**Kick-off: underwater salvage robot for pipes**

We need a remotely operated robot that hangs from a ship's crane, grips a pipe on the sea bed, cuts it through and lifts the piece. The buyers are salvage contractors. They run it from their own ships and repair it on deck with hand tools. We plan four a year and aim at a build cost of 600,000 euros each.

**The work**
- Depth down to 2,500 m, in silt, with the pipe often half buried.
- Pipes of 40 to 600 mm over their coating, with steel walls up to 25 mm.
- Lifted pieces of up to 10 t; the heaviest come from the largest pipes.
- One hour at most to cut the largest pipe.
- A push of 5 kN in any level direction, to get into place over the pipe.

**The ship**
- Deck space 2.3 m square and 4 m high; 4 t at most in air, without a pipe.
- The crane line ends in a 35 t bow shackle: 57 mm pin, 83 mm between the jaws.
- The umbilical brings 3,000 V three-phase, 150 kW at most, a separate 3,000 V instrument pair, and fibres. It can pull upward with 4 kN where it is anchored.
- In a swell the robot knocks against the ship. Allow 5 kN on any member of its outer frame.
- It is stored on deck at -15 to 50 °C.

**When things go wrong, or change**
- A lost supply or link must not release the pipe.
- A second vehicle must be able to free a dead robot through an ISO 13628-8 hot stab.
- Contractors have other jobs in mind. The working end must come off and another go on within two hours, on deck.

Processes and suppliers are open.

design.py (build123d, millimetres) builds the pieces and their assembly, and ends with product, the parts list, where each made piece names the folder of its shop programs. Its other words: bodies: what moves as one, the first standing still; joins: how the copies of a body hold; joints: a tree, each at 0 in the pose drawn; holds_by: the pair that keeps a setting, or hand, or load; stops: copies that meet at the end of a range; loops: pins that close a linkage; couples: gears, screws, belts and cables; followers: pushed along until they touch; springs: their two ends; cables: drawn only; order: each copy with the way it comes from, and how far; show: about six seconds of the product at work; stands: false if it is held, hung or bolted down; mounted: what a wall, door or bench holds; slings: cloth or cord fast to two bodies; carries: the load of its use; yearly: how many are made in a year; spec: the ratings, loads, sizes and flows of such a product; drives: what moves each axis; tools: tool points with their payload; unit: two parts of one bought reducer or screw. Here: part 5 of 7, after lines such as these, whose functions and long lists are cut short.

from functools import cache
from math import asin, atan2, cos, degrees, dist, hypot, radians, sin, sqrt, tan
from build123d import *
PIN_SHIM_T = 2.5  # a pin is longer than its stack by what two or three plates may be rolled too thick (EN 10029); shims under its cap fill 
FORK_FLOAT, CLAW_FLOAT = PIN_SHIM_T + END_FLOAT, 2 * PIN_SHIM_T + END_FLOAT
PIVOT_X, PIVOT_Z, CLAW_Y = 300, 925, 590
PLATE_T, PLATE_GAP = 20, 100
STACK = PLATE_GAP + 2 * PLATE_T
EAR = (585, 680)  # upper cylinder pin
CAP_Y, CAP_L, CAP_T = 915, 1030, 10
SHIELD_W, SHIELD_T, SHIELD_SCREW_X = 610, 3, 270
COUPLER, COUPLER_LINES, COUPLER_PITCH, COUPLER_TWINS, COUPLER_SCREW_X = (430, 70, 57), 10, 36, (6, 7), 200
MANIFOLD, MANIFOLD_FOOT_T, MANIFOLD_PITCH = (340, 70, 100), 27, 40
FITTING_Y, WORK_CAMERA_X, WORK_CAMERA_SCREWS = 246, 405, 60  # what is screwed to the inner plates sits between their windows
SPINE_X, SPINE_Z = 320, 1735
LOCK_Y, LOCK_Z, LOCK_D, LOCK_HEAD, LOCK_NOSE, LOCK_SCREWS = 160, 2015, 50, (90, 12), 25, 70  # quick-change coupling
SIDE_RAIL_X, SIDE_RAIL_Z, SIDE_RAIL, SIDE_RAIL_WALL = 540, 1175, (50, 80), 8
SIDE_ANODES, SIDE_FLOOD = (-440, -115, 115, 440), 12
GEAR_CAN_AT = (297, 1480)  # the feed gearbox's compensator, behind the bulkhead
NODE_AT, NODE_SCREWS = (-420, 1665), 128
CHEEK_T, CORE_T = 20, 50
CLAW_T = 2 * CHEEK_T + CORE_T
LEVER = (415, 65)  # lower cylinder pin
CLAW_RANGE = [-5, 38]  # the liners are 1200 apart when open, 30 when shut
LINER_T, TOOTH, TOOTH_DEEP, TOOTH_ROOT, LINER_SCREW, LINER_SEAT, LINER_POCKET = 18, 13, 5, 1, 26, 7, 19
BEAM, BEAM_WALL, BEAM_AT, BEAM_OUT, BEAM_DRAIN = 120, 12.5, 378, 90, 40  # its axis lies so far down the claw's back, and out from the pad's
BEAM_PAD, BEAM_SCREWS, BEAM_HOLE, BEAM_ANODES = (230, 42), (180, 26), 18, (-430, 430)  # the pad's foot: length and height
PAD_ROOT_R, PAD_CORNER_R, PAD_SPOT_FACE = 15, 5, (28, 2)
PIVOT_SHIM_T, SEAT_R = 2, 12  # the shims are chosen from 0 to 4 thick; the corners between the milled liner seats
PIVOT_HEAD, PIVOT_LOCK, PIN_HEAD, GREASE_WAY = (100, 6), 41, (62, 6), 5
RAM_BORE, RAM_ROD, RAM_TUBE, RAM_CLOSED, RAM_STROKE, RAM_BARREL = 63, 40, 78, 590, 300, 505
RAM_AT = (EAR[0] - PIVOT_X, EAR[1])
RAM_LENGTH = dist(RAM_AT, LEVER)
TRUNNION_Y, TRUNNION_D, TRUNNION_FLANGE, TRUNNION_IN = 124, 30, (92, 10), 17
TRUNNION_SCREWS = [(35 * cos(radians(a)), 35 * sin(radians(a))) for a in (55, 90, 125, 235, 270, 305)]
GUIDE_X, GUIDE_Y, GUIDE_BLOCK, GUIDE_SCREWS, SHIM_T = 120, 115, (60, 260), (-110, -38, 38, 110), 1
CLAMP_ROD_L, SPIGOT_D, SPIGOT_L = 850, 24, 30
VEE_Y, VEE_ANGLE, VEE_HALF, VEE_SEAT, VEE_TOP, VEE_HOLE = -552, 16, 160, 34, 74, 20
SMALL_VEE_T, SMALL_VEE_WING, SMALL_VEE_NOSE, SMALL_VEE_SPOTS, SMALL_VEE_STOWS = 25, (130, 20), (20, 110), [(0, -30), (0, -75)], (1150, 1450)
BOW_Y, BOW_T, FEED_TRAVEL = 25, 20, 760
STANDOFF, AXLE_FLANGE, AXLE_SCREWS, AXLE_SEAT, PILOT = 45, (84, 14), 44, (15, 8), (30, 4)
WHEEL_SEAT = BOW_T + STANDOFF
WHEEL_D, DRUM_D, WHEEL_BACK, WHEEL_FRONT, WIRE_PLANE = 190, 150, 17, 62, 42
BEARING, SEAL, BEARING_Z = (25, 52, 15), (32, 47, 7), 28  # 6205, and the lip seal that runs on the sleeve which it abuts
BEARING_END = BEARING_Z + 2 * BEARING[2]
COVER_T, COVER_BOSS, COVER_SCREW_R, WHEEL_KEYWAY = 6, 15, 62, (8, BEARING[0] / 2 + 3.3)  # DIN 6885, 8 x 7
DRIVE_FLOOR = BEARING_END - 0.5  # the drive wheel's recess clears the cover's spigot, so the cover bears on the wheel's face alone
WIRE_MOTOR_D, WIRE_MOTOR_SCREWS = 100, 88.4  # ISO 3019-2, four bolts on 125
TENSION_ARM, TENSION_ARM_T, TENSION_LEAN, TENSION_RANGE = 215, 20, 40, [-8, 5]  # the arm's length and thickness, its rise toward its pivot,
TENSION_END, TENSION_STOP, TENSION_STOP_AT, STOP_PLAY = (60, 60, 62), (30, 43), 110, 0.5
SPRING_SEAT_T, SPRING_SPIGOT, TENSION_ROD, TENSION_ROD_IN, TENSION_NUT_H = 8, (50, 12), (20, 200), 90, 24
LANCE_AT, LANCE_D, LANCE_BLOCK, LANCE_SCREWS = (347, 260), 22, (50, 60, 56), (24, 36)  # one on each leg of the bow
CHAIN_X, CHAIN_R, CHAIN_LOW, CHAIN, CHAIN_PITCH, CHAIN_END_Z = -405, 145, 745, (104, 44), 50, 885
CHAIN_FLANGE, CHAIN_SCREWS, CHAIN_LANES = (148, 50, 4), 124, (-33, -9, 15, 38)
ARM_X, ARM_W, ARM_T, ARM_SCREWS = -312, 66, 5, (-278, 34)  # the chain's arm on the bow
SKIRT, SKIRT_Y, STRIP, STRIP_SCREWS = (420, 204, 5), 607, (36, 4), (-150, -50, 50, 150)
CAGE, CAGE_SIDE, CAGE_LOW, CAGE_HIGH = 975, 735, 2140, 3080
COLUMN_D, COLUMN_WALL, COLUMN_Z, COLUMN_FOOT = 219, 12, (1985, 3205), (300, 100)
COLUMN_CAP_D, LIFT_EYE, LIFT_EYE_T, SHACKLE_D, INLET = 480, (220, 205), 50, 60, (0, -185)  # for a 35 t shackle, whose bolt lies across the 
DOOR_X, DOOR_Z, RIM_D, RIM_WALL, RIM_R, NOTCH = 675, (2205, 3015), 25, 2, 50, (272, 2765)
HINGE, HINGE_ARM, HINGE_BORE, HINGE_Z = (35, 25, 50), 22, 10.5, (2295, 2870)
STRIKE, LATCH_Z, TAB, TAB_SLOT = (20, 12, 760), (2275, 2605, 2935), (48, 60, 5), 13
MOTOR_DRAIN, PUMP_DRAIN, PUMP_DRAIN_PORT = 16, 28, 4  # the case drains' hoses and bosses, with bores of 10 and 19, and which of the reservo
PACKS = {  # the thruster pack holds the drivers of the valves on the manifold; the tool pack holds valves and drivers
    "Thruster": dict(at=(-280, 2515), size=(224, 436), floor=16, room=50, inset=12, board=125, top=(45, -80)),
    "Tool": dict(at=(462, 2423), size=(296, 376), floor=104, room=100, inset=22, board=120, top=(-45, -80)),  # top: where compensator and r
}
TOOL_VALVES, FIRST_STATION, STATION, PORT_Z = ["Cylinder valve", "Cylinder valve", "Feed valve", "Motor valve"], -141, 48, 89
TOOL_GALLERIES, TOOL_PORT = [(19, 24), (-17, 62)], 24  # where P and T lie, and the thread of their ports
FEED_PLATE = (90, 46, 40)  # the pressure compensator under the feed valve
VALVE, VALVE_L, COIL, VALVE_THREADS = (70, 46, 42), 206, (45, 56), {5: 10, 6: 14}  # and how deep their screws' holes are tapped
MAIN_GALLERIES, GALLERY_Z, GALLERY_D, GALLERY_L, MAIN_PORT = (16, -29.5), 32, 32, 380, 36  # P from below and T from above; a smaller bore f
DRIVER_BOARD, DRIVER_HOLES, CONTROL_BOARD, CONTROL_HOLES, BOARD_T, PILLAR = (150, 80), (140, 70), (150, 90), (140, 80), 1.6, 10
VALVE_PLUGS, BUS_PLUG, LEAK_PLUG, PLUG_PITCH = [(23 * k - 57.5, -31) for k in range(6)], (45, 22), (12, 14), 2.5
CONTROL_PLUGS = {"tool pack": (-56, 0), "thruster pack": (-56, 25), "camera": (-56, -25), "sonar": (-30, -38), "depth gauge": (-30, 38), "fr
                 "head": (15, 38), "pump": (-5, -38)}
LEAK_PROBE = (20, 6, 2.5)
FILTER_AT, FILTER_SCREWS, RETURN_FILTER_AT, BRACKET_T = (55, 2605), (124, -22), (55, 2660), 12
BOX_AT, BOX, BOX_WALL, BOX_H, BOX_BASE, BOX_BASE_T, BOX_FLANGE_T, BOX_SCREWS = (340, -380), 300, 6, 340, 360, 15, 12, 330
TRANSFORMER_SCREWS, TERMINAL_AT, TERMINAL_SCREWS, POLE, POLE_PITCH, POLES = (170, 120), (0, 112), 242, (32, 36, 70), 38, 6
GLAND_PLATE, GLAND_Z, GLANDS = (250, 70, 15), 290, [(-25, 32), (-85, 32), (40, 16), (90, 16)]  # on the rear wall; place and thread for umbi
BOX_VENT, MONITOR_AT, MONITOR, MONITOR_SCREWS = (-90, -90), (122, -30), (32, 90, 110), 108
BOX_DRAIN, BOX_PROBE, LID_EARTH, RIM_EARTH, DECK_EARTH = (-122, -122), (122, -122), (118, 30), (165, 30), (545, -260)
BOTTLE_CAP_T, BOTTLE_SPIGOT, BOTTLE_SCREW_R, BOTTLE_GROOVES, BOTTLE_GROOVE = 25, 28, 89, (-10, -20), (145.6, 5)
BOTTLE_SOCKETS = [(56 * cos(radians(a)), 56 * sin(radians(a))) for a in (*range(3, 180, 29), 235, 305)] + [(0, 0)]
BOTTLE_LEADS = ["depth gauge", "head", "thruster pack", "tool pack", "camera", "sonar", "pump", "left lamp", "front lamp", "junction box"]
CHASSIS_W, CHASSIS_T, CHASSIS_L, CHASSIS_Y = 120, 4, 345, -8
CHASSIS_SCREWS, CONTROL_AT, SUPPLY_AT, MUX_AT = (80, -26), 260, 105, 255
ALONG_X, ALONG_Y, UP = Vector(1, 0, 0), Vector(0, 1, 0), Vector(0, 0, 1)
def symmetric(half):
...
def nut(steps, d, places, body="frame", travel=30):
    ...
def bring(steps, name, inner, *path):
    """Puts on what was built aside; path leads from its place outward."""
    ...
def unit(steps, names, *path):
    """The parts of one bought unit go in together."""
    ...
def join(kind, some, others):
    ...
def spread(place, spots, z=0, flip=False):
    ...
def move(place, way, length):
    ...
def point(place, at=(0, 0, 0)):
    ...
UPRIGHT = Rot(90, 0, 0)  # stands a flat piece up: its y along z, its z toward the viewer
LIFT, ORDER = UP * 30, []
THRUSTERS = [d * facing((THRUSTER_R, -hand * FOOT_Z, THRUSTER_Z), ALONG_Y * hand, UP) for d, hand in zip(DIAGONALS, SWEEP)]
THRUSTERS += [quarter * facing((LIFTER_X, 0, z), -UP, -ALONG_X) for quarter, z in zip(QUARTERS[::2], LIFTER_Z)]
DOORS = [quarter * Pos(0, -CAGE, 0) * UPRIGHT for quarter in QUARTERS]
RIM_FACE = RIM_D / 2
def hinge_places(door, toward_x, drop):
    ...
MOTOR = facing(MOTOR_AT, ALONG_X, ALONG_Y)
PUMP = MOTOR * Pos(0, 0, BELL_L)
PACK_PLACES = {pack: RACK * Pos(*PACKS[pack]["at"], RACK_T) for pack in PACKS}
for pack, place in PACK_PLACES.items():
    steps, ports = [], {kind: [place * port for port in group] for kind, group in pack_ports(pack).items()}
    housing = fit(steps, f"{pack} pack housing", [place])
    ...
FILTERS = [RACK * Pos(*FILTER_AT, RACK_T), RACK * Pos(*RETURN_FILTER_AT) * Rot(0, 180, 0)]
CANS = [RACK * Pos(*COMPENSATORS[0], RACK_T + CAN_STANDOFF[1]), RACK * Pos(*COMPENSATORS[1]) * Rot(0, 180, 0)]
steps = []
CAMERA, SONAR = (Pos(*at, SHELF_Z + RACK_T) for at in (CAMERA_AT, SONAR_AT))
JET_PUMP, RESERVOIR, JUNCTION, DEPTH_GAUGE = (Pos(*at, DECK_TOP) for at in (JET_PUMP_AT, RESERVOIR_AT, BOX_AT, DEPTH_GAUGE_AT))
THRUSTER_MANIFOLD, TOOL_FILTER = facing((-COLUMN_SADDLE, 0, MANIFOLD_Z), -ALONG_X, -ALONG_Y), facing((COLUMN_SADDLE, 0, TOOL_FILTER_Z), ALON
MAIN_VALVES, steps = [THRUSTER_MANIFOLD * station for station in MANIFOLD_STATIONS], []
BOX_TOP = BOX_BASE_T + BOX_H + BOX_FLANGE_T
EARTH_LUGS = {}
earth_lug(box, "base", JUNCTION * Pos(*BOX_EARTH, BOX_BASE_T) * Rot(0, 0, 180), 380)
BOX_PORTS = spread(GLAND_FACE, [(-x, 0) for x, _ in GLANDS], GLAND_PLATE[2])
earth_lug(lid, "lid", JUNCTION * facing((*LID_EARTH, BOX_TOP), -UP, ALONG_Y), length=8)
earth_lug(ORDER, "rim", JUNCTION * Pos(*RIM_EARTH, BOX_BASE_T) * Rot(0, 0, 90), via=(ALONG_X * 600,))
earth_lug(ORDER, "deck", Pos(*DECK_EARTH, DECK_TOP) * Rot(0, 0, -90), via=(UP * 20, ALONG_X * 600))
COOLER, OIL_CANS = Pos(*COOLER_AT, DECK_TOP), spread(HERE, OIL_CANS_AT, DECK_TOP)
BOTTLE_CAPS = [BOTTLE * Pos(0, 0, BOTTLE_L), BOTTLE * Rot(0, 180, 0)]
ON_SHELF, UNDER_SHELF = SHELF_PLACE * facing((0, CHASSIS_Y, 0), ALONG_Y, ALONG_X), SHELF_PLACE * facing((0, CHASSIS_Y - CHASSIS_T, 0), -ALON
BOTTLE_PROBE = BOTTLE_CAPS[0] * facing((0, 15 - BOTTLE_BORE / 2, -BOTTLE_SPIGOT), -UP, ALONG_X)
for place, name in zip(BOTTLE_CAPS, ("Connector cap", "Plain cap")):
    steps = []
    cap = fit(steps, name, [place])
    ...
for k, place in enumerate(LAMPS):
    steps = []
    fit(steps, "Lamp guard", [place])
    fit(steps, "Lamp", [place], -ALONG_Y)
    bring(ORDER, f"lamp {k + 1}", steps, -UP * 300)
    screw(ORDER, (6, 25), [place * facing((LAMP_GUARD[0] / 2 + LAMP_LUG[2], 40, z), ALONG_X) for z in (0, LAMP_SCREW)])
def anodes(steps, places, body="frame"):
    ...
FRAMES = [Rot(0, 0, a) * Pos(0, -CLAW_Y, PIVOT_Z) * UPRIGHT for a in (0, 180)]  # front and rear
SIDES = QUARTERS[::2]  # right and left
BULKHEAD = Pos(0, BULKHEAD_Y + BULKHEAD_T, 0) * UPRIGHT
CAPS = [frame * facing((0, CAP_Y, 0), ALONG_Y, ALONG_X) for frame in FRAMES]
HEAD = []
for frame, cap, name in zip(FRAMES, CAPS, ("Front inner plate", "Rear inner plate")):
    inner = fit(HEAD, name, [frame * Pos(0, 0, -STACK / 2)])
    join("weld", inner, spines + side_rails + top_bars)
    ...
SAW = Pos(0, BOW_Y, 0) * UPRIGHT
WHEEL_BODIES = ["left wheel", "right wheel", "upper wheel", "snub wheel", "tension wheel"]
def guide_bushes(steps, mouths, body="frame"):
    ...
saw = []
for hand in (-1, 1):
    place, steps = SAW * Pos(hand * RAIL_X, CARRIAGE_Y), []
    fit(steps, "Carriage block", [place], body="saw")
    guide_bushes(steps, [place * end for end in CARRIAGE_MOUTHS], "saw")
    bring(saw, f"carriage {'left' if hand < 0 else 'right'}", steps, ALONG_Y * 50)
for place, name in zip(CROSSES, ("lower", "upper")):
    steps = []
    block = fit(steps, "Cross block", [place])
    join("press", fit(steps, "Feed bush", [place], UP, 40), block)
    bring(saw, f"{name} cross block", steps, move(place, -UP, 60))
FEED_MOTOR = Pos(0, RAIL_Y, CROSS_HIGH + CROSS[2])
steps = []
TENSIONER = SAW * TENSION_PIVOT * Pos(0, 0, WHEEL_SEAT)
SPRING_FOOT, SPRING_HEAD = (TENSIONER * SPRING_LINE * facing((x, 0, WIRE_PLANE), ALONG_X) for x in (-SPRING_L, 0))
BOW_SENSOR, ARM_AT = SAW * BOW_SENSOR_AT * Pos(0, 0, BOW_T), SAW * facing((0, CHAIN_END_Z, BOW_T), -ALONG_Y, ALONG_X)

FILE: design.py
fit(saw, "Bow sensor", [BOW_SENSOR], UP, 80, "saw")
screw(saw, (5, 12), spread(BOW_SENSOR, BOW_SENSOR_SPOTS, 4), "saw")
LANCES = [SAW * Pos(hand * LANCE_AT[0], LANCE_AT[1], BOW_T + LANCE_BLOCK[2] / 2) * Rot(0, 90 - 90 * hand, 0) for hand in (1, -1)]
saw.append({"put": copies("Jet nozzle", LANCES, "saw"), "from": [0, -1, 0], "travel": 80})
screw(saw, (8, 70), spread(SAW, symmetric(shifted(LANCE_AT, LANCE_SPOTS)), BOW_T + LANCE_BLOCK[2]), "saw")
skirt = fit(saw, "Skirt", [SAW * Pos(0, SKIRT_Y, BOW_T)], UP, 60, "saw")
join("glue", fit(saw, "Skirt pad", spread(SAW, [(x, SKIRT_Y - STRIP_Y) for x in FINGER_XS], BOW_T + SKIRT[2]), UP, 60, "saw"), skirt)
fit(saw, "Skirt strip", [SAW * Pos(0, SKIRT_Y + STRIP_Y, BOW_T + SKIRT[2])], UP, 60, "saw")
screw(saw, (6, 20), spread(SAW, [(x, SKIRT_Y + STRIP_Y) for x in STRIP_SCREWS], BOW_T + SKIRT[2] + STRIP[1]), "saw")
WHEELS = [*spread(SAW, IDLERS, WHEEL_SEAT), TENSIONER * Pos(-TENSION_ARM, 0), SAW * Pos(*DRIVE_WHEEL, WHEEL_SEAT)]


def axle(place, carrier):
    """On the bow it stands on a spacer; the arm is as high as one."""
    if carrier == "saw":
        fit(saw, "Axle spacer", [place * Pos(0, 0, -STANDOFF)], UP, 60, carrier)
    stub = fit(saw, "Wheel axle", [place], UP, 60, carrier)
    screw(saw, (8, 70 if carrier == "saw" else 20), spread(place, AXLE_SPOTS, AXLE_FLANGE[1] - AXLE_SEAT[1]), carrier)
    join("glue", fit(saw, "Seal sleeve", [place * Pos(0, 0, AXLE_FLANGE[1])], UP, 60, carrier), stub)  # retaining compound, which also seals it


def fill_hub(steps, name, place, body, carrier):
    """A hub with its lip seal, bearings and O-ring."""
    hub = fit(steps, name, [place], body=body)
    join("press", fit(steps, "Shaft seal", [place * Pos(0, 0, WHEEL_BACK + 1)], -UP, 30, body), hub)
    for z in (BEARING_Z, BEARING_Z + BEARING[2]):
        outer, inner = copies("Bearing outer ring", [place * Pos(0, 0, z)], body), copies("Bearing inner ring", [place * Pos(0, 0, z)], carrier)
        unit(steps, outer + inner, move(place, UP, 50))
        join("press", outer, hub)
    fit(steps, "Hub O-ring", [place * Pos(0, 0, WHEEL_FRONT - 1)], UP, 20, body)
    return hub


def close_hub(place, body, carrier, cover, spots):
    """End washer, cover and plug."""
    seat = DRIVE_FLOOR if body == "drive wheel" else BEARING_END
    fit(saw, "End washer", [place * Pos(0, 0, seat)], UP, 30, carrier)
    screw(saw, (10, 20), [place * Pos(0, 0, seat + 3)], carrier)
    fit(saw, cover, [place], UP, 40, body)
    screw(saw, (8, 20), spread(place, spots, COVER_TOP), body)
    fit(saw, "Hub plug", [place * Pos(0, 0, COVER_TOP + COVER_BOSS)], UP, 20, body)


def close_wheel(place, body, wheel, carrier):
    join("glue", fit(saw, "Wheel liner", [place], UP, 60, body), wheel)
    close_hub(place, body, carrier, "Wheel cover", COVER_SPOTS)


# The tension arm swings on ball bearings; they, the spring and the wheel all lie in the wire's plane, so nothing cocks it
axle(TENSIONER, "saw")
stop_posts = fit(saw, "Tension stop", spread(TENSIONER, POST_SPOTS, -STANDOFF), UP, 60, "saw")
screw(saw, (12, 60), spread(TENSIONER, POST_SPOTS, TENSION_STOP[1] - STANDOFF), "saw")
join("glue", fit(saw, "Tension buffer", spread(TENSIONER, POST_SPOTS[1:], -STANDOFF), UP, 70, "saw"), stop_posts[1:])
steps = []
fill_hub(steps, "Tension hub", TENSIONER, "tensioner", "saw")
fit(steps, "Tension arm", [TENSIONER], -UP, 30, "tensioner")
screw(steps, (8, 35), spread(TENSIONER, TENSION_HUB_SPOTS, -TENSION_ARM_T, flip=True), "tensioner")
fit(steps, "Tension end", [TENSIONER * MOVING_END], UP, 80, "tensioner")
screw(steps, (8, 80), spread(TENSIONER * MOVING_END, AXLE_SPOTS, TENSION_END[2]), "tensioner")
fit(steps, "Spring seat", [SPRING_HEAD], -UP, 40, "tensioner")
screw(steps, (20, 55), [SPRING_HEAD * facing((0, 0, -SPRING_SPIGOT[1]), -UP)], "tensioner", "Hex bolt")
bring(saw, "tension arm", steps, -ALONG_Y * 100)
close_hub(TENSIONER, "tensioner", "saw", "Tension hub cover", HUB_COVER_SPOTS)
fit(saw, "Tension spring", [SPRING_FOOT], -UP, 40, "saw", via=(-ALONG_Y * 100,))
fit(saw, "Axle spacer", [TENSIONER * FIXED_END * Pos(0, 0, -STANDOFF)], UP, 60, "saw")
steps = []
fit(steps, "Tension end", [TENSIONER * FIXED_END], body="saw")
fit(steps, "Tension rod", [TENSIONER * FIXED_END * facing((TENSION_END[0] / 2 - TENSION_ROD_IN + TENSION_ROD[1], 0, WIRE_PLANE), ALONG_X)], UP, TENSION_ROD_IN + 10, "saw")
tension_nut = fit(steps, "Lock nut M20", [SPRING_FOOT * facing((0, 0, -SPRING_SEAT_T), -UP)], -UP, 70, "tension screw")
nut(steps, TENSION_ROD[0], [TENSIONER * FIXED_END * facing((-TENSION_END[0] / 2, 0, WIRE_PLANE), -ALONG_X)], "saw", 40)  # it jams the rod in its block
fit(steps, "Spring seat", [SPRING_FOOT * Rot(180, 0, 0)], -UP, 50, "tension screw")
bring(saw, "spring adjuster", steps, move(SPRING_FOOT, -UP, 40), -ALONG_Y * 100)
screw(saw, (8, 120), spread(TENSIONER * FIXED_END, AXLE_SPOTS, TENSION_END[2]), "saw")
for place, body in zip(WHEELS, WHEEL_BODIES):
    carrier, steps = "tensioner" if body == "tension wheel" else "saw", []
    axle(place, carrier)
    hub = fill_hub(steps, "Idler wheel", place, body, carrier)
    bring(saw, body, steps, move(place, UP, 80))
    close_wheel(place, body, hub, carrier)
WIRE_MOTOR = SAW * Pos(*DRIVE_WHEEL, BOW_T)
unit(saw, copies("Wire motor", [WIRE_MOTOR], "saw") + copies("Wire motor shaft", [WIRE_MOTOR], "drive wheel"), -ALONG_Y * 350)
screw(saw, (10, 35), spread(WIRE_MOTOR, grid(WIRE_MOTOR_SCREWS, WIRE_MOTOR_SCREWS), 15), "saw")
fit(saw, "Key 8x7x32", [WIRE_MOTOR * key_place(*WIRE_KEY)], UP, 20, "drive wheel")
close_wheel(WHEELS[-1], "drive wheel", fit(saw, "Drive wheel", WHEELS[-1:], UP, 60, "drive wheel"), "drive wheel")
saw.append({"put": copies("Diamond wire", [SAW * Pos(0, 0, WHEEL_SEAT + WIRE_PLANE)], "saw"), "in_place": "threaded"})  # and crimped to a loop with the spring's nut run back; the sleeve is left off
fit(saw, "Chain arm", [ARM_AT], -UP, 50, "saw", via=(-ALONG_Y * 200,))
screw(saw, (8, 20), spread(SAW, ARM_SPOTS, BOW_T + ARM_T), "saw")
bring(HEAD, "wire saw", saw, -ALONG_Y * 160, -UP * 2000)
screw(HEAD, (12, 35), spread(BULKHEAD, CROSS_SPOTS, flip=True))
GEAR_CAN = BULKHEAD * Pos(*GEAR_CAN_AT) * Rot(0, 180, 0)
fit(HEAD, "Compensator", [GEAR_CAN], UP, 60, via=(-UP * 1400,))
screw(HEAD, (8, 20), spread(GEAR_CAN, COMPENSATOR_SPOTS, BRACKET_T))

# ---- Hose chain, the head's node and cameras, and the small vees where they are stowed
HOSE_CHAIN = Pos(CHAIN_X, CHAIN_Y, CHAIN_LOW)
CHAIN_SEATS = [[HOSE_CHAIN * facing((x, side * (CHAIN_OUT - CHAIN_FLANGE[2]), z), ALONG_Y * -side) for x, _ in two(CHAIN_SCREWS)] for (_, z), side in zip(CHAIN_ENDS, (-1, 1))]
fit(HEAD, "Hose chain", [HOSE_CHAIN], -UP, 1300)
for seats, body in zip(CHAIN_SEATS, ("frame", "saw")):
    screw(HEAD, (6, 20), seats, body)
nut(HEAD, 6, [seat * facing((0, 0, -CHAIN_FLANGE[2] - ARM_T), -UP) for seat in CHAIN_SEATS[1]], "saw")
NODE, WORK_CAMERAS = BULKHEAD * Pos(*NODE_AT) * Rot(0, 180, 0), [frame * Pos(WORK_CAMERA_X, FITTING_Y, -STACK / 2) * Rot(0, 180, 0) for frame in FRAMES]
fit(HEAD, "Head node", [NODE], UP, 220, via=(-UP * 1700,))
screw(HEAD, (8, 20), spread(NODE, two(NODE_SCREWS), 10))
fit(HEAD, "Work camera", WORK_CAMERAS, UP, 40, via=(-UP * 1300,))
screw(HEAD, (6, 20), [spot for place in WORK_CAMERAS for spot in spread(place, two(WORK_CAMERA_SCREWS), 8)])
STOWS = [BULKHEAD * Pos(0, z, -SMALL_VEE_T / 2) * Rot(0, 180, 0) for z in SMALL_VEE_STOWS]
fit(HEAD, "Small vee", STOWS, UP, 100, via=(-UP * 1000,))
screw(HEAD, (10, 35), [spot for place in STOWS for spot in spread(place, SMALL_VEE_SPOTS, SMALL_VEE_T / 2)])

# ---- Pipe clamps
CLAMPS = ["front clamp", "rear clamp"]


def liners(steps, places, names, length, body):
    for place, name in zip(places, names):
        fit(steps, name, [place], UP, 30, body)
    screw(steps, (10, length), [spot for place in places for spot in spread(place, LINER_SPOTS, LINER_SEAT)], body)


for frame, body in zip(FRAMES, CLAMPS):
    vee = frame * Pos(0, VEE_Y)
    faces = [frame * Pos(0, 0, side * STACK / 2) for side in (1, -1)]
    unit(HEAD, copies("Clamp cylinder", [frame * Pos(0, TRUNNION_Y)]) + copies("Clamp piston rod", [vee * Pos(0, VEE_TOP)], body), -UP * 800)
    trunnions = [faces[0] * Pos(0, TRUNNION_Y), faces[1] * Pos(0, TRUNNION_Y) * Rot(0, 180, 0)]
    fit(HEAD, "Trunnion pin", trunnions, UP, 60)
    screw(HEAD, (8, 25), [spot for place in trunnions for spot in spread(place, TRUNNION_SCREWS, TRUNNION_FLANGE[1])])
    for hand in (-1, 1):
        place, steps = frame * Pos(hand * GUIDE_X, GUIDE_Y), []
        fit(steps, "Guide block", [place])
        guide_bushes(steps, [place * end for end in GUIDE_MOUTHS])
        fit(steps, "Guide shim", [place * Pos(0, 0, -PLATE_GAP / 2)], -UP, 20)
        bring(HEAD, f"{body} guide {'a' if hand < 0 else 'b'}", steps, -UP * 350)
    screw(HEAD, (10, 35), spread(faces[0], GUIDE_SPOTS) + spread(faces[1], GUIDE_SPOTS, flip=True))
    steps = []
    fit(steps, "Vee block", [vee], body=body)
    fit(steps, "Clamp rod", [vee * facing((x, VEE_SEAT, 0), ALONG_Y, ALONG_X) for x in (-GUIDE_X, GUIDE_X)], UP, 50, body)
    liners(steps, [vee * place for place in VEE_LINERS], ["Long liner"] * 2, 20, body)
    bring(HEAD, f"{body} vee", steps, -UP * 900)
    screw(HEAD, (10, 80), spread(vee, [(x, y - SPIGOT_L / 2) for x, y in VEE_SOCKETS], CLAW_T / 2), body)

# ---- Claws with their cylinders
CLAWS = [("front right", FRAMES[0], 1), ("front left", FRAMES[0], -1), ("rear left", FRAMES[1], 1), ("rear right", FRAMES[1], -1)]
RAM_SWING = degrees(atan2(LEVER[1] - RAM_AT[1], LEVER[0] - RAM_AT[0]))
CLAW_PLACES = {name: frame * Rot(0, 90 - 90 * hand, 0) * Pos(PIVOT_X, 0) for name, frame, hand in CLAWS}
TIED = ("front left", "rear left")
BEAM_PLACE = facing((CLAW_PLACES[TIED[0]] * PAD_PLACE * Pos(0, 0, BEAM_OUT)).position + ALONG_Y * CLAW_Y, ALONG_Y, turn(CLAW_PLACES[TIED[0]] * PAD_PLACE, UP))
BARRELS, CLAW_JOINTS, CLAW_LOOPS = {}, [], []


def pinned(frame, name, cap, at, length, spare, body):
    fit(HEAD, name, [frame * Pos(*at, length / 2)], UP, length + 10, body)
    for k in range(int(spare / PIN_SHIM_T) * (cap == "Pin cap")):
        fit(HEAD, "Pin shim", spread(frame, [at], -length / 2 - k * PIN_SHIM_T, flip=True), UP, 30, body)
    fit(HEAD, cap, spread(frame, [at], -length / 2 - spare, flip=True), UP, 30, body)
    screw(HEAD, (12, 25), spread(frame, [at], -length / 2 - spare - PIN_HEAD[1], flip=True), body, "Hex bolt")


def claw_plates(steps, kind, claw, body):
    """Welds two cheeks on a core; gives the core and the cheeks."""
    core = fit(steps, f"{kind} core", [claw], body=body)
    cheeks = [fit(steps, f"{kind} cheek", [claw * Pos(0, 0, z)], UP * side, 50, body)[0] for z, side in ((CORE_T / 2, 1), (-CLAW_T / 2, -1))]
    join("weld", cheeks, core)
    return core, cheeks


def claw_fittings(steps, claw, core, cheeks, body):
    for cheek, side in zip(cheeks, (1, -1)):
        join("press", fit(steps, "Pivot bush", [claw * facing((0, 0, side * CLAW_T / 2), UP * side)], UP, 50, body), [cheek] + core)
    liners(steps, [claw * place for place in LINER_PLACES], ("Long liner", "Short liner", "Long liner"), 25, body)


def tied_claws(steps, body):
    """The left claws and their beam are one weldment, MAG welded, crack tested, line bored and painted before its bushes go in.
    Each pad is groove welded all round to core and cheeks; its screws hold it on its seat for tacking, and go back in after painting.
    The tube is butt welded between the pads with full penetration, in a jig that is set to the head frame's forks."""
    plates, pads = {}, []
    for name in TIED:
        inner, seat = [], CLAW_PLACES[name] * PAD_PLACE
        core, cheeks = plates[name] = claw_plates(inner, "Tied claw", CLAW_PLACES[name], body)
        pads += fit(inner, "Beam pad", [seat * UPRIGHT], ALONG_Y, 30, body)
        join("weld", pads[-1:], core + cheeks)
        screw(inner, (16, 60), spread(seat, grid(*BEAM_SCREWS), BEAM_PAD[1] - PAD_SPOT_FACE[1]), body, grade=" A4-80")
        if name == TIED[0]:
            bring(steps, f"{name} claw", inner)
            beam = fit(steps, "Tie beam", [BEAM_PLACE], UP, 30, body)
        else:
            bring(steps, f"{name} claw", inner, ALONG_Y * 30)
    join("weld", pads, beam)
    for name in TIED:
        claw_fittings(steps, CLAW_PLACES[name], *plates[name], body)
    anodes(steps, [BEAM_PLACE * facing((BEAM / 2, 0, z), ALONG_X) for z in BEAM_ANODES], body)


for name, frame, hand in CLAWS:
    body, claw, steps = "left claws" if name in TIED else f"{name} claw", CLAW_PLACES[name], []
    if name == TIED[0]:
        tied_claws(steps, body)
    elif name not in TIED:
        claw_fittings(steps, claw, *claw_plates(steps, "Claw", claw, body), body)
    if steps:
        bring(HEAD, body, steps, move(claw, Vector(1, -1, 0), 300))
    fit(HEAD, "Pivot shim", [claw * Pos(0, 0, z) for z in (-PLATE_GAP / 2, PLATE_GAP / 2 - PIVOT_SHIM_T)], -ALONG_Y, 1000)
    pinned(frame, "Pivot pin", "Pivot cap", (hand * PIVOT_X, 0), STACK, FORK_FLOAT, "frame")
    screw(HEAD, (8, 20), [frame * Pos(hand * PIVOT_X, PIVOT_LOCK, STACK / 2 + PIVOT_HEAD[1])])
    fit(HEAD, "Grease nipple", [frame * Pos(hand * PIVOT_X, 0, STACK / 2 + PIVOT_PIN[0][1])], UP, 20)
    barrel = BARRELS[name] = claw * Pos(*RAM_AT) * Rot(0, 0, RAM_SWING)
    rod = barrel * Pos(RAM_LENGTH, 0)
    unit(HEAD, copies("Claw cylinder", [barrel], f"{name} cylinder") + copies("Claw rod", [rod], f"{name} rod"), move(claw, Vector(1, 0.3, 0), 250))
    pinned(frame, "Upper pin", "Pin cap", (hand * EAR[0], EAR[1]), STACK, FORK_FLOAT, "frame")
    pinned(frame, "Lower pin", "Pin cap", (hand * (PIVOT_X + LEVER[0]), LEVER[1]), CLAW_T, CLAW_FLOAT, body)
    shut = turn(claw, -UP)
    if name != "rear left":
        CLAW_JOINTS.append({"name": body, "type": "hinge", "on": "frame", "moves": body, "at": point(claw), "axis": shut, "range": CLAW_RANGE})
    CLAW_JOINTS.append({"name": f"{name} cylinder", "type": "hinge", "on": "frame", "moves": f"{name} cylinder", "at": point(barrel), "axis": shut, "range": [-3, 9]})
    CLAW_JOINTS.append({"name": f"{name} rod", "type": "slide", "on": f"{name} cylinder", "moves": f"{name} rod", "at": point(rod), "axis": turn(barrel, ALONG_X), "range": [RAM_CLOSED - RAM_LENGTH, RAM_CLOSED + RAM_STROKE - RAM_LENGTH]})
    CLAW_LOOPS.append({"between": [f"{name} rod", body], "at": point(rod), "axis": shut})

# ---- Anodes on the head frame
anodes(HEAD, [side * facing((SIDE_RAIL_X + SIDE_RAIL[0] / 2, y, SIDE_RAIL_Z), ALONG_X) for side in SIDES for y in SIDE_ANODES])

# ---- Hose coupler behind its shield, and the claws' manifold on the rear frame; then the head goes up into the platform and is pinned
COUPLER_AT = CAPS[0] * Pos(0, COUPLER_SPOTS[0][1], CAP_T + SHIELD_T)
fit(HEAD, "Coupler shield", [CAPS[0] * facing((0, 0, CAP_T), -ALONG_X, -ALONG_Y)], ALONG_Y)
screw(HEAD, (8, 12), spread(CAPS[0], SHIELD_SPOTS, CAP_T + SHIELD_T))
fit(HEAD, "Multi-coupler", [COUPLER_AT])
screw(HEAD, (8, 70), spread(CAPS[0], COUPLER_SPOTS, CAP_T + SHIELD_T + COUPLER[2]))
MANIFOLD_AT = CAPS[1] * Pos(0, COUPLER_SPOTS[0][1], CAP_T)
fit(HEAD, "Claw manifold", [MANIFOLD_AT])
screw(HEAD, (8, 35), spread(CAPS[1], COUPLER_SPOTS, CAP_T + MANIFOLD_FOOT_T))
bring(ORDER, "head", HEAD, -UP * 400)
for side in SIDES:
    heads = [side * facing((SPINE_X + LOCK_STACK / 2, y, LOCK_Z), ALONG_X, ALONG_Y) for y in (-LOCK_Y, LOCK_Y)]
    fit(ORDER, "Locking pin", heads, UP, LOCK_STACK + LOCK_NOSE + 10, via=(-UP * 60, move(side, ALONG_X, 800)))
    screw(ORDER, (8, 30), [spot for head in heads for spot in spread(head, two(LOCK_SCREWS), LOCK_HEAD[1])])

# ---- Doors: they swing open on their hinge bolts for service; screwed shut for work, they are listed with the frame
for k, door in enumerate(DOORS):
    steps, kind = [], "Door" if k else "Front door"
    rim = fit(steps, f"{kind} rim", [door])
    parts = fit(steps, f"{kind} mesh", [door * Pos(0, 0, -RIM_FACE)], -UP, 40)
    parts += fit(steps, "Hinge block", hinge_places(door, -DOOR_X, 0), -ALONG_X, 60)
    parts += fit(steps, "Door tab", spread(door, [(LATCH_X, z) for z in LATCH_Z], RIM_FACE), UP, 40)
    if not k:
        parts += fit(steps, "Door mullion", [door * facing((0, DOOR_Z[0] + RIM_FACE, 0), ALONG_Y, ALONG_X)], -ALONG_Y, 40)
    join("weld", parts, rim)
    bring(ORDER, f"door {k + 1}", steps, move(door, UP, 100))
    ORDER[-1]["turn"] = {"at": point(door, (HINGE_AXIS[0], 0, HINGE_AXIS[1])), "axis": [0, 0, -1], "angle": 45}  # it is hung half open
    screw(ORDER, (10, 120), hinge_places(door, -DOOR_X, -HINGE[2]))
    nut(ORDER, 10, [place * Rot(180, 0, 0) for place in hinge_places(door, -CAGE_SIDE, HINGE[2])])
    screw(ORDER, (8, 16), spread(door, [(LATCH_X, z) for z in LATCH_Z], RIM_FACE + TAB[2]))


# ======================================================================== Hoses and cables
EARTH_WIRE, FIBRE = "#7fb32a plastic", "#e07818 plastic"


def mouth(fitting):
    return fitting * Pos(0, 0, FITTING_L)


def pack_mouths(pack, kind):
    return [mouth(PACK_PLACES[pack] * port) for port in pack_ports(pack)[kind]]


def elbow_mouth(port, size):
    return port * facing(ELBOWS[size][-1], ALONG_X)

def hose(d, start, end, *way, finish="black rubber", on="frame", to=None):
    """A line from one port to another by the points of its way; it lies on one body, and its end may move with another."""
    points = [start.position, *map(Vector, way), end.position]
    chords = [b - a for a, b in zip(points, points[1:])]
    headings = [Vector(*turn(start, UP)), *((a / a.length**2 + b / b.length**2).normalized() for a, b in zip(chords, chords[1:])), Vector(*turn(end, -UP))]
    bodies = [on] * (len(points) - 1) + [to or on]
    return {"d": d, "finish": finish, "through": [[body, [round(v, 1) for v in at], [round(v, 3) for v in heading]] for body, at, heading in zip(bodies, points, headings)]}


def lead(d, place, *stations, finish="#c81e1e plastic"):
    """A wire inside a housing, by points and headings in that place's coordinates."""
    return {"d": d, "finish": finish, "through": [["frame", point(place, at), turn(place, Vector(heading).normalized())] for at, heading in stations]}


def arch(d, place, start, end, high):
    """A wire that rises from one terminal, runs level and drops onto another."""
    a, b = Vector(*start[:2], high), Vector(*end[:2], high)
    way = (b - a).normalized()
    return lead(d, place, (start, UP), (a + way * min(high - start[2], 6 * d), way), (b - way * min(high - end[2], 6 * d), way), (end, -UP))


def pack_wiring(pack):
    """From the driver board: two cores to each coil in the pack, a lead to the socket of each valve outside it, a twin lead to the leak probe, and the supply and bus."""
    place, board, top = PACK_PLACES[pack], pack_board(pack) * Pos(0, 0, PILLAR + BOARD_T), pack_depth(pack)
    bus, *plugs = (Vector(*point(board, plug)) for plug in (BUS_PLUG, *VALVE_PLUGS))
    supply, *sockets = (Vector(*point(port, (0, 0, -12))) for port in pack_ports(pack)["sockets"])
    start, probe = Vector(*point(board, LEAK_PLUG)), pack_probe(pack).position + ALONG_Y * LEAK_PROBE[2]
    wires = [lead(2, place, (start, UP), ((probe.X, start.Y - 30, probe.Z), -ALONG_Y), (probe, -ALONG_Y))]
    if pack == "Thruster":
        return [*wires, arch(6, place, tuple(supply), tuple(bus), top - 8), *(arch(4, place, tuple(socket), tuple(plug), top - 16) for socket, plug in zip(sockets, plugs))]
    for k, (plug, station, kind) in enumerate(zip(plugs, TOOL_STATIONS, TOOL_VALVES)):
        coil_top = station.position.Z + COIL_Z + COIL[0] / 2 + FEED_PLATE[2] * (kind == "Feed valve")
        for pin in (-1.5, -0.5, 0.5, 1.5):
            coil = ((80 - 8 * k) * (1 if pin > 0 else -1) + 4 * pin, station.position.Y, coil_top)
            wires.append(arch(1.5, place, tuple(plug + ALONG_X * PLUG_PITCH * pin), coil, top - (1.5, 3.5, 5.5, 30)[k]))
    for d, socket, plug in ((6, supply, bus), (4, sockets[0], plugs[len(TOOL_VALVES)])):
        wires.append(lead(d, place, (socket, ALONG_X), ((-70, socket.Y + 14, socket.Z), ALONG_X), ((plug.X - 36, socket.Y + 14, socket.Z - 6), ALONG_X), (plug, -UP)))
    return wires


def bottle_wiring():
    """From the connector cap to the control board; the hybrid connector's cores part to supply and earth lug, and its fibres to the multiplexer."""
    plug = {name: Vector(CONTROL_AT + x, y, PILLAR + BOARD_T) for name, (x, y) in CONTROL_PLUGS.items()}
    pins = {name: Vector(12 - BOTTLE_SPIGOT - BOTTLE_CAP_T, x, y - CHASSIS_Y) for name, (x, y) in zip(BOTTLE_LEADS, BOTTLE_SOCKETS)}
    hybrid, supply_in, supply_out, round_end = pins["junction box"], SUPPLY_AT - 59, SUPPLY_AT + 59, CHASSIS_L + 10

    def down_to(name, high):
        return (plug[name] + Vector(-24, 0, high - plug[name].Z), ALONG_X), (plug[name], -UP)

    def from_hybrid(d, y, z, *stations, **finish):
        return lead(d, ON_SHELF, (hybrid + Vector(0, y, z), ALONG_X), ((0, y, hybrid.Z + z), ALONG_X), *stations, **finish)

    wires = [lead(5, ON_SHELF, ((supply_out, 12, 36), ALONG_X), (plug["supply"] + Vector(-24, 12, 24), ALONG_X), (plug["supply"], -UP))]
    for name, high in zip(BOTTLE_LEADS, (36, 50, 52, 56, 52, 38, 50)):
        wires.append(lead(4, ON_SHELF, (pins[name], ALONG_X), ((min(supply_out, plug[name].X - 60), pins[name].Y, pins[name].Z), ALONG_X), *down_to(name, high)))
    probe = (ON_SHELF.inverse() * BOTTLE_PROBE * Pos(0, 0, LEAK_PROBE[2])).position
    for start, name in ((pins["left lamp"], "left lamp"), (pins["front lamp"], "front lamp"), (Vector(MUX_AT + 49, 0, -22), "multiplexer"), (probe, "leak probe")):
        y, under = plug[name].Y, [] if start.X > MUX_AT else [(Vector(MUX_AT + 40, start.Y, start.Z - 4), ALONG_X)]
        wires.append(lead(2 if start is probe else 4, ON_SHELF, (start, ALONG_X), *under, ((round_end - 18, y, -22), ALONG_X), ((round_end, y, -4), UP), ((round_end, y, 16), UP), (((round_end + plug[name].X) / 2, y, 29), -ALONG_X), (plug[name], -UP)))
    lug = (ON_SHELF.inverse() * EARTH_LUGS["bottle"]).position
    return [
        *wires,
        from_hybrid(4, 0, -1, ((supply_in, 0, 22), ALONG_X)),
        from_hybrid(2.5, 0, 4, ((22, -12, 18), -ALONG_Y), ((12, -22, 21), -ALONG_X), (lug - ALONG_Y * 26, ALONG_Y), (lug, ALONG_Y), finish=EARTH_WIRE),
        from_hybrid(2, -4, 0, ((supply_in - 4, -50, 25), ALONG_X), ((SUPPLY_AT, -66, 8), ALONG_X - UP), ((SUPPLY_AT + 45, -50, -18), ALONG_X + ALONG_Y), ((MUX_AT - 49, -15, -19), ALONG_X), finish=FIBRE),
    ]


def box_wiring():
    """Core by core from the glands to the terminal block. The instrument pair has poles of its own, and runs on through the transformer; the earth pole earths base, lid, motor and the transformer's secondary.
    The motor's thermistor pair and the leak probe end in the winding monitor, whose fibre goes up the umbilical. Only the 230 V and the multiplexer's fibres leave by the hybrid connector."""
    umbilical, motor, hybrid = (Vector(x, BOX / 2 + GLAND_PLATE[2] - 12, GLAND_Z) for x, _ in GLANDS[:3])
    poles, core = [Vector(x, TERMINAL_AT[1], BOX_BASE_T + POLE[2]) for x in POLE_XS], BOX_BASE_T + 200
    monitor = [Vector(MONITOR_AT[0], MONITOR_AT[1] + y, BOX_BASE_T + MONITOR[2]) for y in (-36, -12, 12, 36)]
    base, lid = ((JUNCTION.inverse() * EARTH_LUGS[name]).position for name in ("base", "lid"))
    cores, wires = [(8, -10, 3), (8, -4, -7), (8, 5, -7), (5, 11, -1), (5, 3, 9), (5, 9, 6)], []  # thickness, and place in the gland
    for gland, bend, land, count in ((umbilical, 42, 9, 6), (motor, 72, -9, 4)):
        for k, (pole, (d, x, z)) in enumerate(zip(poles, cores[:count])):
            finish = {"finish": EARTH_WIRE} if k == 3 else {}
            wires.append(lead(d, JUNCTION, (gland + Vector(x, 0, z), -ALONG_Y), ((gland.X + x, BOX / 2 - BOX_WALL, GLAND_Z + z), -ALONG_Y), ((gland.X + 9 * (k - 2), BOX / 2 - BOX_WALL - bend - z, GLAND_Z - bend), -UP), (pole + ALONG_Y * land, -UP), **finish))
    fronts = [pole + Vector(0, -POLE[1] / 2, -20) for pole in poles]
    wires += [lead(5, JUNCTION, (front, -ALONG_Y), (front + Vector(0, -40, 40), UP), ((x, 48, core), UP), ((x, 10, core + 36), -ALONG_Y), ((x, TRANSFORMER_AT[1], core), -UP)) for front, x in zip(fronts[4:], (58, 74))]
    return [
        *wires,
        lead(3.5, JUNCTION, (fronts[3] - UP * 12, -ALONG_Y), (fronts[3] + Vector(14, -24, -28), ALONG_X - UP), (base - ALONG_X * 8, ALONG_X), (base, ALONG_X), finish=EARTH_WIRE),
        lead(3.5, JUNCTION, (fronts[3], -ALONG_Y), (fronts[3] + Vector(0, -50, 50), UP), ((poles[3].X, 10, core + 24), -ALONG_Y), ((poles[3].X, TRANSFORMER_AT[1], core), -UP), finish=EARTH_WIRE),
        # The lid's strap lies in a loop, 450 longer than its way: the lid is laid aside on it
        lead(3.5, JUNCTION, (lid, ALONG_Y), ((80, 84, BOX_TOP - 25), -ALONG_X), ((40, 30, BOX_TOP - 35), -ALONG_Y), ((-40, -120, BOX_TOP - 50), -ALONG_X), ((-125, -30, core + 40), ALONG_Y - UP),
             ((-115, 40, 130), -UP), ((-50, 60, 50), ALONG_X), (fronts[3] + Vector(-10, 0, -6), ALONG_Y), finish=EARTH_WIRE),
        lead(6, JUNCTION, ((38, TRANSFORMER_AT[1], core), UP), ((38, 30, GLAND_Z - 2), ALONG_Y), (hybrid - UP * 2, ALONG_Y)),
        lead(4, JUNCTION, ((84, TRANSFORMER_AT[1], core), UP), ((103, -38, core + 19), ALONG_X), ((MONITOR_AT[0], monitor[1].Y, core), -UP), (monitor[1], -UP)),
        lead(2, JUNCTION, (umbilical + Vector(-1, 0, 12), -ALONG_Y), ((umbilical.X, 130, GLAND_Z + 12), -ALONG_Y), ((8, 96, GLAND_Z + 14), ALONG_X), ((hybrid.X, 130, GLAND_Z + 5), ALONG_Y), (hybrid + UP * 5, ALONG_Y), finish=FIBRE),
        lead(2, JUNCTION, (umbilical + Vector(-5, 0, 11), -ALONG_Y), ((umbilical.X - 4, 100, GLAND_Z + 13), -ALONG_Y), ((70, 48, GLAND_Z + 14), ALONG_X), ((MONITOR_AT[0], monitor[3].Y, core), -UP), (monitor[3], -UP), finish=FIBRE),
        lead(5, JUNCTION, (motor + Vector(2, 0, 9), -ALONG_Y), ((motor.X + 2, 70, GLAND_Z + 12), -ALONG_Y), ((50, monitor[2].Y, GLAND_Z + 8), ALONG_X), ((MONITOR_AT[0], monitor[2].Y, core), -UP), (monitor[2], -UP)),
        lead(2, JUNCTION, ((*BOX_PROBE, BOX_BASE_T + LEAK_PROBE[2]), UP), ((BOX_PROBE[0], -110, monitor[0].Z), UP), ((BOX_PROBE[0], -88, monitor[0].Z + 24), ALONG_Y), (monitor[0], -UP)),
    ]


# Outside diameters; the hoses' bores are 76, 50, 38, 32, 22, 19, 19, 12, 10 and 6: the oil runs at 1.4 m/s in the suction hose, 3 to 5 in the returns and the thrusters' lines, and 6 in the mains
SUCTION, RETURN, COOLED, MAIN, TOOL_RETURN, TOOL_MAIN, THRUSTER_LINE, MOTOR_LINE, TOOL_LINE, BLEED = 92, 62, 52, 44, 30, 28, 28, 20, 16, 10
POWER, HEAD_LEAD, SIGNAL, THIN_LEAD, EARTH_STRAP = 28, 14, 10, 7, 3.5
MAIN_AB, MAIN_PT = [mouth(THRUSTER_MANIFOLD * port) for port in MANIFOLD_SERVICE], [elbow_mouth(THRUSTER_MANIFOLD * port, MAIN_PORT) for port in MANIFOLD_SUPPLY]
TOOL_AB, TOOL_PT = pack_mouths("Tool", "service"), [elbow_mouth(PACK_PLACES["Tool"] * port, TOOL_PORT) for port in pack_ports("Tool")["supply"]]
(THRUSTER_ROOM, TOOL_ROOM), (THRUSTER_PLUGS, TOOL_PLUGS) = ([pack_mouths(pack, kind) for pack in PACKS] for kind in ("room", "sockets"))
VALVE_LEADS, TOOL_FILTER_AT = [valve * MAIN_VALVE_PLUG for valve in MAIN_VALVES], [TOOL_FILTER * port for port in TOOL_FILTER_PORTS]
THRUSTER_IN = [place * facing(port, MOTOR_WAY) for place in THRUSTERS for port in THRUSTER_PORTS]
THRUSTER_DRAINS, TO_TANK = [place * facing(THRUSTER_DRAIN, MOTOR_WAY) for place in THRUSTERS], [RESERVOIR * Pos(port) for port in RESERVOIR_DRAINS]
PUMP_AT, TANK_AT = ({name: place * port for name, port in ports.items()} for place, ports in ((PUMP, PUMP_PORTS), (RESERVOIR, RESERVOIR_PORTS)))
PRESSURE_FILTER, RETURN_FILTER = ([place * port for port in FILTER_PORTS] for place in FILTERS)
COOLER_IN, COOLER_TOOL_IN, COOLER_OUT = (COOLER * port for port in COOLER_PORTS)
CAN_AT = [can * facing(COMPENSATOR_PORT, ALONG_Y) for can in CANS] + [can * Pos(OIL_CAN_PORT) for can in OIL_CANS] + [GEAR_CAN * facing(COMPENSATOR_PORT, ALONG_Y)]
JET_AT, BOX_GLANDS = [JET_PUMP * Pos(port) for port in JET_PORTS], [mouth(port) for port in BOX_PORTS]
SOCKETS = {name: mouth(place) for name, place in zip(BOTTLE_LEADS, spread(BOTTLE_CAPS[0], BOTTLE_SOCKETS, BOTTLE_CAP_T))}
TO_HEAD, IN_HEAD = [COUPLER_AT * Pos(port) for port in COUPLER_IN], [COUPLER_AT * facing(port, ALONG_Y) for port in COUPLER_OUT]
TO_MANIFOLD, TO_CLAWS = ([MANIFOLD_AT * port for port in ports] for ports in (MANIFOLD_IN, MANIFOLD_OUT))
RAM_IN = {name: [barrel * facing(port, -ALONG_X) for port in RAM_PORTS] for name, barrel in BARRELS.items()}
CLAMP_IN = {name: [frame * Pos(0, TRUNNION_Y) * facing(port, ALONG_Y) for port in CLAMP_PORTS] for name, frame in zip(("front", "rear"), FRAMES)}
CHAIN_IN, CHAIN_ON_SAW = ([HOSE_CHAIN * port for port in ports] for ports in CHAIN_PORTS)
FEED_IN, WIRE_IN, AT_NODE = ([place * port for port in ports] for place, ports in ((FEED_MOTOR, FEED_PORTS), (WIRE_MOTOR, WIRE_PORTS), (NODE, NODE_PLUGS)))

CABLES = [
    # Oil supply and return
    hose(SUCTION, TANK_AT["suction"], PUMP_AT["suction"], (-219, 83, 2269)),  # reservoir to pump
    hose(MAIN, PUMP_AT["main"], PRESSURE_FILTER[1], (607, 355, 2734), (619, -93, 2818), (358, -728, 2677)),  # main pump to pressure filter
    hose(MAIN, elbow_mouth(PRESSURE_FILTER[0], MAIN_PORT), MAIN_PT[0]),  # pressure filter to manifold
    hose(TOOL_MAIN, PUMP_AT["tools"], TOOL_FILTER_AT[0], (531, 271, 2759)),  # tool pump to tool filter
    hose(TOOL_MAIN, TOOL_FILTER_AT[1], TOOL_PT[0], (203, -303, 2718), (181, -468, 2591), (166, -543, 2550), (219, -726, 2386), (299, -733, 2226)),  # tool filter to tool pack
    hose(COOLED, MAIN_PT[1], COOLER_IN, (-350, 2, 2999), (-372, -11, 2985), (-434, -74, 2899), (-454, -120, 2818), (-479, -170, 2703), (-544, -203, 2604), (-571, -209, 2582)),  # manifold to cooler
    hose(TOOL_RETURN, TOOL_PT[1], COOLER_TOOL_IN, (226, -747, 2256), (147, -644, 2286), (-117, -477, 2399), (-238, -224, 2420)),  # tool pack to cooler
    hose(COOLED, COOLER_OUT, RETURN_FILTER[1]),  # cooler to return filter
    hose(RETURN, RETURN_FILTER[2], TANK_AT["back"], (20, -619, 2855), (-30, -594, 2915), (-135, -538, 2956), (-240, -479, 2923), (-306, -441, 2838)),  # return filter to reservoir
    # 3000 V
    hose(POWER, Pos(*INLET, COLUMN_Z[1] + PLATE_T) * facing(INLET_PLUG, -UP), BOX_GLANDS[0]),  # umbilical socket to junction box, with the instrument pair and the fibres
    hose(POWER, BOX_GLANDS[1], MOTOR * facing(MOTOR_INLET, ALONG_X), (226, 251, 2674), (213, 515, 2630), (114, 614, 2617), (6, 612, 2642)),  # junction box to main motor, with the thermistor pair
    hose(EARTH_STRAP, EARTH_LUGS["rim"], EARTH_LUGS["deck"], (526, -305, 2165), finish=EARTH_WIRE),  # junction box to frame
    # Manifold to the jet pump and the thrusters, lines A and B
    hose(MOTOR_LINE, MAIN_AB[0], JET_AT[0], (-143, 208, 2423), (-52, 164, 2329), (-190, -20, 2264), (-224, -108, 2401), (-93, -166, 2450)),  # jet pump A
    hose(MOTOR_LINE, MAIN_AB[1], JET_AT[1], (-126, -212, 2467), (-75, -216, 2465)),  # jet pump B
    hose(THRUSTER_LINE, MAIN_AB[2], THRUSTER_IN[8], (243, 226, 2640)),  # right upright A
    hose(THRUSTER_LINE, MAIN_AB[3], THRUSTER_IN[9], (-68, -286, 2558), (470, 20, 2608)),  # right upright B
    hose(THRUSTER_LINE, MAIN_AB[4], THRUSTER_IN[10], (-448, 266, 2631)),  # left upright A
    hose(THRUSTER_LINE, MAIN_AB[5], THRUSTER_IN[11], (-233, -176, 2611), (-287, -210, 2603), (-379, -198, 2587), (-461, -116, 2566), (-516, -52, 2541), (-597, -18, 2510)),  # left upright B
    hose(THRUSTER_LINE, MAIN_AB[6], THRUSTER_IN[2]),  # rear right A
    hose(THRUSTER_LINE, MAIN_AB[7], THRUSTER_IN[3], (8, -277, 2696), (266, -108, 2789), (305, 395, 2954), (256, 690, 3060)),  # rear right B
    hose(THRUSTER_LINE, MAIN_AB[8], THRUSTER_IN[4], (-253, 783, 3038)),  # rear left A
    hose(THRUSTER_LINE, MAIN_AB[9], THRUSTER_IN[5], (-261, -208, 2744), (-363, -220, 2707), (-468, 14, 2702), (-363, 175, 2876), (-373, 421, 3030), (-337, 635, 3060), (-431, 833, 3030)),  # rear left B
    hose(THRUSTER_LINE, MAIN_AB[10], THRUSTER_IN[0], (124, 241, 2943), (129, -530, 3038)),  # front right A
    hose(THRUSTER_LINE, MAIN_AB[11], THRUSTER_IN[1], (301, -408, 2868), (294, -716, 3061)),  # front right B
    hose(THRUSTER_LINE, MAIN_AB[12], THRUSTER_IN[6], (-397, 283, 3047), (-524, -6, 3020), (-334, -407, 3018), (-422, -840, 3028)),  # front left A
    hose(THRUSTER_LINE, MAIN_AB[13], THRUSTER_IN[7], (-175, -607, 3060)),  # front left B
    # Tool pack and jet pump to the multi-coupler
    hose(TOOL_LINE, TOOL_AB[0], TO_HEAD[8], (223, -810, 2262), (190, -816, 2153), (186, -766, 2078), (132, -595, 1993)),  # claws A
    hose(TOOL_LINE, TOOL_AB[1], TO_HEAD[9], (891, -585, 2203), (697, -874, 2165), (366, -758, 2062), (197, -599, 2013)),  # claws B
    hose(TOOL_LINE, TOOL_AB[2], TO_HEAD[6], (185, -742, 2311), (125, -608, 2160)),  # clamps A
    hose(TOOL_LINE, TOOL_AB[3], TO_HEAD[7], (724, -795, 2291), (711, -824, 2183), (442, -847, 2191), (219, -735, 2020), (98, -592, 1986)),  # clamps B
    hose(TOOL_LINE, TOOL_AB[4], TO_HEAD[4], (227, -811, 2362), (195, -830, 2308), (208, -827, 2146), (159, -785, 2053), (-14, -697, 2036), (-19, -583, 1966)),  # saw feed A
    hose(TOOL_LINE, TOOL_AB[5], TO_HEAD[5], (709, -810, 2348), (691, -812, 2212), (371, -828, 2195), (175, -720, 2001), (59, -603, 2012)),  # saw feed B
    hose(MOTOR_LINE, TOOL_AB[6], TO_HEAD[0], (162, -711, 2373), (123, -580, 2292), (-83, -620, 2077)),  # wire motor A
    hose(MOTOR_LINE, TOOL_AB[7], TO_HEAD[1], (711, -791, 2410), (747, -781, 2278), (508, -804, 2141), (140, -699, 2020), (-114, -585, 1989)),  # wire motor B
    hose(MOTOR_LINE, JET_AT[3], TO_HEAD[3], (-32, -480, 2478), (-105, -590, 2457)),  # jetting water
    # In the head: line A goes to the first port of every cylinder, so that all move in the same sense
    hose(MOTOR_LINE, IN_HEAD[0], CHAIN_IN[0]),  # wire motor A, into the chain
    hose(MOTOR_LINE, IN_HEAD[1], CHAIN_IN[1]),  # wire motor B, into the chain
    hose(TOOL_LINE, IN_HEAD[2], CHAIN_IN[2], (-96, -479, 1882), (-182, -482, 1662)),  # wire motor drain, into the chain
    hose(MOTOR_LINE, CHAIN_ON_SAW[0], WIRE_IN[0], (-438, -149, 1010), (-438, -70, 1003), on="saw"),  # wire motor A, on the saw
    hose(MOTOR_LINE, CHAIN_ON_SAW[1], WIRE_IN[1], (-415, -148, 1012), (-415, -71, 1005), on="saw"),  # wire motor B, on the saw
    hose(TOOL_LINE, CHAIN_ON_SAW[2], WIRE_IN[2], (-390, -67, 1015), on="saw"),  # wire motor drain, on the saw
    hose(MOTOR_LINE, IN_HEAD[3], CHAIN_IN[3]),  # jetting water, into the chain
    hose(TOOL_LINE, CHAIN_ON_SAW[3], LANCES[0] * NOZZLE_PORT, (-358, -171, 1015), (-347, -81, 998), (-342, -31, 904), (-298, -14, 779), (-199, -16, 723), (130, -18, 717), (286, -17, 595), (343, -21, 420), on="saw"),  # right lance
    hose(TOOL_LINE, CHAIN_ON_SAW[4], LANCES[1] * NOZZLE_PORT, (-380, -124, 1038), (-375, -42, 1016), (-349, -9, 859), (-323, -11, 742), (-332, -19, 543), on="saw"),  # left lance
    hose(TOOL_LINE, IN_HEAD[4], FEED_IN[0], (-64, -238, 1888)),  # feed motor A
    hose(TOOL_LINE, IN_HEAD[5], FEED_IN[1], (-67, -223, 1905)),  # feed motor B
    hose(TOOL_LINE, IN_HEAD[10], CLAMP_IN["front"][0], (-9, -440, 1715)),  # front clamp A
    hose(TOOL_LINE, IN_HEAD[11], CLAMP_IN["front"][1], (-225, -256, 1779), (56, -530, 1747)),  # front clamp B
    hose(TOOL_LINE, IN_HEAD[6], CLAMP_IN["rear"][0], (48, -91, 1910), (95, 413, 1674)),  # rear clamp A
    hose(TOOL_LINE, IN_HEAD[7], CLAMP_IN["rear"][1], (41, 81, 1921), (-44, 482, 1648)),  # rear clamp B
    hose(TOOL_LINE, IN_HEAD[8], TO_MANIFOLD[0], (106, -29, 1936)),  # claw manifold A
    hose(TOOL_LINE, IN_HEAD[9], TO_MANIFOLD[1], (151, 69, 1958)),  # claw manifold B
    hose(TOOL_LINE, TO_CLAWS[0], RAM_IN["rear right"][0], (241, 436, 1926), (397, 592, 1840), to="rear right cylinder"),  # rear right claw A
    hose(TOOL_LINE, TO_CLAWS[1], RAM_IN["rear right"][1], (210, 440, 1913), (320, 547, 1878), (441, 622, 1774), to="rear right cylinder"),  # rear right claw B
    hose(TOOL_LINE, TO_CLAWS[2], RAM_IN["front right"][0], (299, 41, 1855), (665, -421, 1628), to="front right cylinder"),  # front right claw A
    hose(TOOL_LINE, TO_CLAWS[3], RAM_IN["front right"][1], (118, 284, 1903), (373, -91, 1823), (598, -385, 1679), (681, -557, 1608), to="front right cylinder"),  # front right claw B
    hose(TOOL_LINE, TO_CLAWS[4], RAM_IN["front left"][0], (-162, 292, 1931), (-495, -134, 1752), (-671, -523, 1621), to="front left cylinder"),  # front left claw A
    hose(TOOL_LINE, TO_CLAWS[5], RAM_IN["front left"][1], (-319, 78, 1847), (-665, -407, 1629), to="front left cylinder"),  # front left claw B
    hose(TOOL_LINE, TO_CLAWS[6], RAM_IN["rear left"][0], (-196, 435, 1947), (-349, 562, 1867), to="rear left cylinder"),  # rear left claw A
    hose(TOOL_LINE, TO_CLAWS[7], RAM_IN["rear left"][1], (-199, 446, 1916), (-419, 586, 1843), to="rear left cylinder"),  # rear left claw B
    # Case drains, which also keep each case above the pressure of the sea
    hose(MOTOR_DRAIN, THRUSTER_DRAINS[0], TO_TANK[0], (145, -652, 2905)),  # front right thruster
    hose(MOTOR_DRAIN, TO_HEAD[2], TO_TANK[1], (-88, -585, 2125), (-184, -660, 2285), (-208, -567, 2633), (-250, -606, 2819)),  # wire motor
    hose(MOTOR_DRAIN, JET_AT[2], TO_TANK[2], (-41, -338, 2638), (40, -189, 2829)),  # jet pump
    hose(MOTOR_DRAIN, THRUSTER_DRAINS[4], TO_TANK[3], (631, -29, 2619), (535, -40, 2599), (487, -15, 2596), (18, -248, 2674), (-80, -252, 2801), (-216, -297, 2791)),  # right upright thruster
    hose(PUMP_DRAIN, PUMP_AT["drain"], TO_TANK[PUMP_DRAIN_PORT], (517, 379, 2654), (255, -12, 2668), (-15, -243, 2914)),  # main pump
    hose(BLEED, MOTOR * BELL_PORT, TO_TANK[5], (201, 337, 2654), (118, 279, 2682), (-101, 100, 2778), (-139, -112, 2803)),  # bell housing
    hose(MOTOR_DRAIN, THRUSTER_DRAINS[1], TO_TANK[6], (231, 716, 2995), (-182, 232, 2952), (-252, 10, 2985)),  # rear right thruster
    hose(MOTOR_DRAIN, THRUSTER_DRAINS[2], TO_TANK[7], (-466, 843, 2947), (-296, 457, 2942), (-366, -185, 2864)),  # rear left thruster
    hose(MOTOR_DRAIN, THRUSTER_DRAINS[5], TO_TANK[8], (-442, -158, 2863)),  # left upright thruster
    hose(MOTOR_DRAIN, THRUSTER_DRAINS[3], TO_TANK[9], (-399, -821, 2977), (-453, -398, 2887)),  # front left thruster
    # Pressure compensation: each electric housing and the feed gearbox has clean oil of its own
    hose(BLEED, CAN_AT[0], THRUSTER_ROOM[0], (-460, -880, 2832)),  # room of the thruster pack
    hose(BLEED, CAN_AT[1], TOOL_ROOM[0], (439, -782, 2725)),  # room of the tool pack
    hose(BLEED, CAN_AT[2], BOX_GLANDS[3]),  # junction box
    hose(BLEED, CAN_AT[3], MOTOR * facing(MOTOR_BLEED, ALONG_Y)),  # main motor
    hose(BLEED, CAN_AT[4], FEED_MOTOR * GEAR_OIL_PORT, (209, 138, 1833)),  # feed gearbox
    # 230 V, 24 V and signals
    hose(SIGNAL, BOX_GLANDS[2], SOCKETS["junction box"], (375, 155, 2385), (392, 445, 2261), (352, 770, 2277)),  # 230 V and fibres to the bottle
    hose(SIGNAL, SOCKETS["thruster pack"], THRUSTER_PLUGS[0], (302, 529, 2289), (150, 62, 2193), (36, -282, 2330)),  # thruster pack
    hose(SIGNAL, SOCKETS["tool pack"], TOOL_PLUGS[0], (343, 639, 2497), (306, 338, 2623), (297, -9, 2573), (245, -536, 2561), (179, -738, 2553)),  # tool pack
    hose(THIN_LEAD, TOOL_PLUGS[1], VALVE_LEADS[0], (130, -613, 2555)),  # the jet pump's valve
    hose(THIN_LEAD, THRUSTER_PLUGS[1], VALVE_LEADS[1], (-483, -456, 2497)),  # the right upright thruster's valve
    hose(THIN_LEAD, THRUSTER_PLUGS[2], VALVE_LEADS[2], (-487, -444, 2541)),  # the left upright thruster's valve
    hose(THIN_LEAD, THRUSTER_PLUGS[3], VALVE_LEADS[3], (-409, -571, 2650), (-439, -198, 2743)),  # the rear right thruster's valve
    hose(THIN_LEAD, THRUSTER_PLUGS[4], VALVE_LEADS[4], (-423, -591, 2673), (-405, -280, 2788)),  # the rear left thruster's valve
    hose(THIN_LEAD, THRUSTER_PLUGS[5], VALVE_LEADS[5], (-366, -592, 2643), (-402, -215, 2840)),  # the front right thruster's valve
    hose(THIN_LEAD, THRUSTER_PLUGS[6], VALVE_LEADS[6], (-184, -327, 2579)),  # the front left thruster's valve
    hose(SIGNAL, SOCKETS["camera"], CAMERA * facing(CAMERA_PLUG, ALONG_Y), (301, 505, 2537), (96, -332, 2534)),  # camera
    hose(SIGNAL, SOCKETS["sonar"], SONAR * facing(SONAR_PLUG, ALONG_Y), (341, 728, 2304), (296, 410, 2274), (174, -91, 2469), (137, -499, 2584)),  # sonar
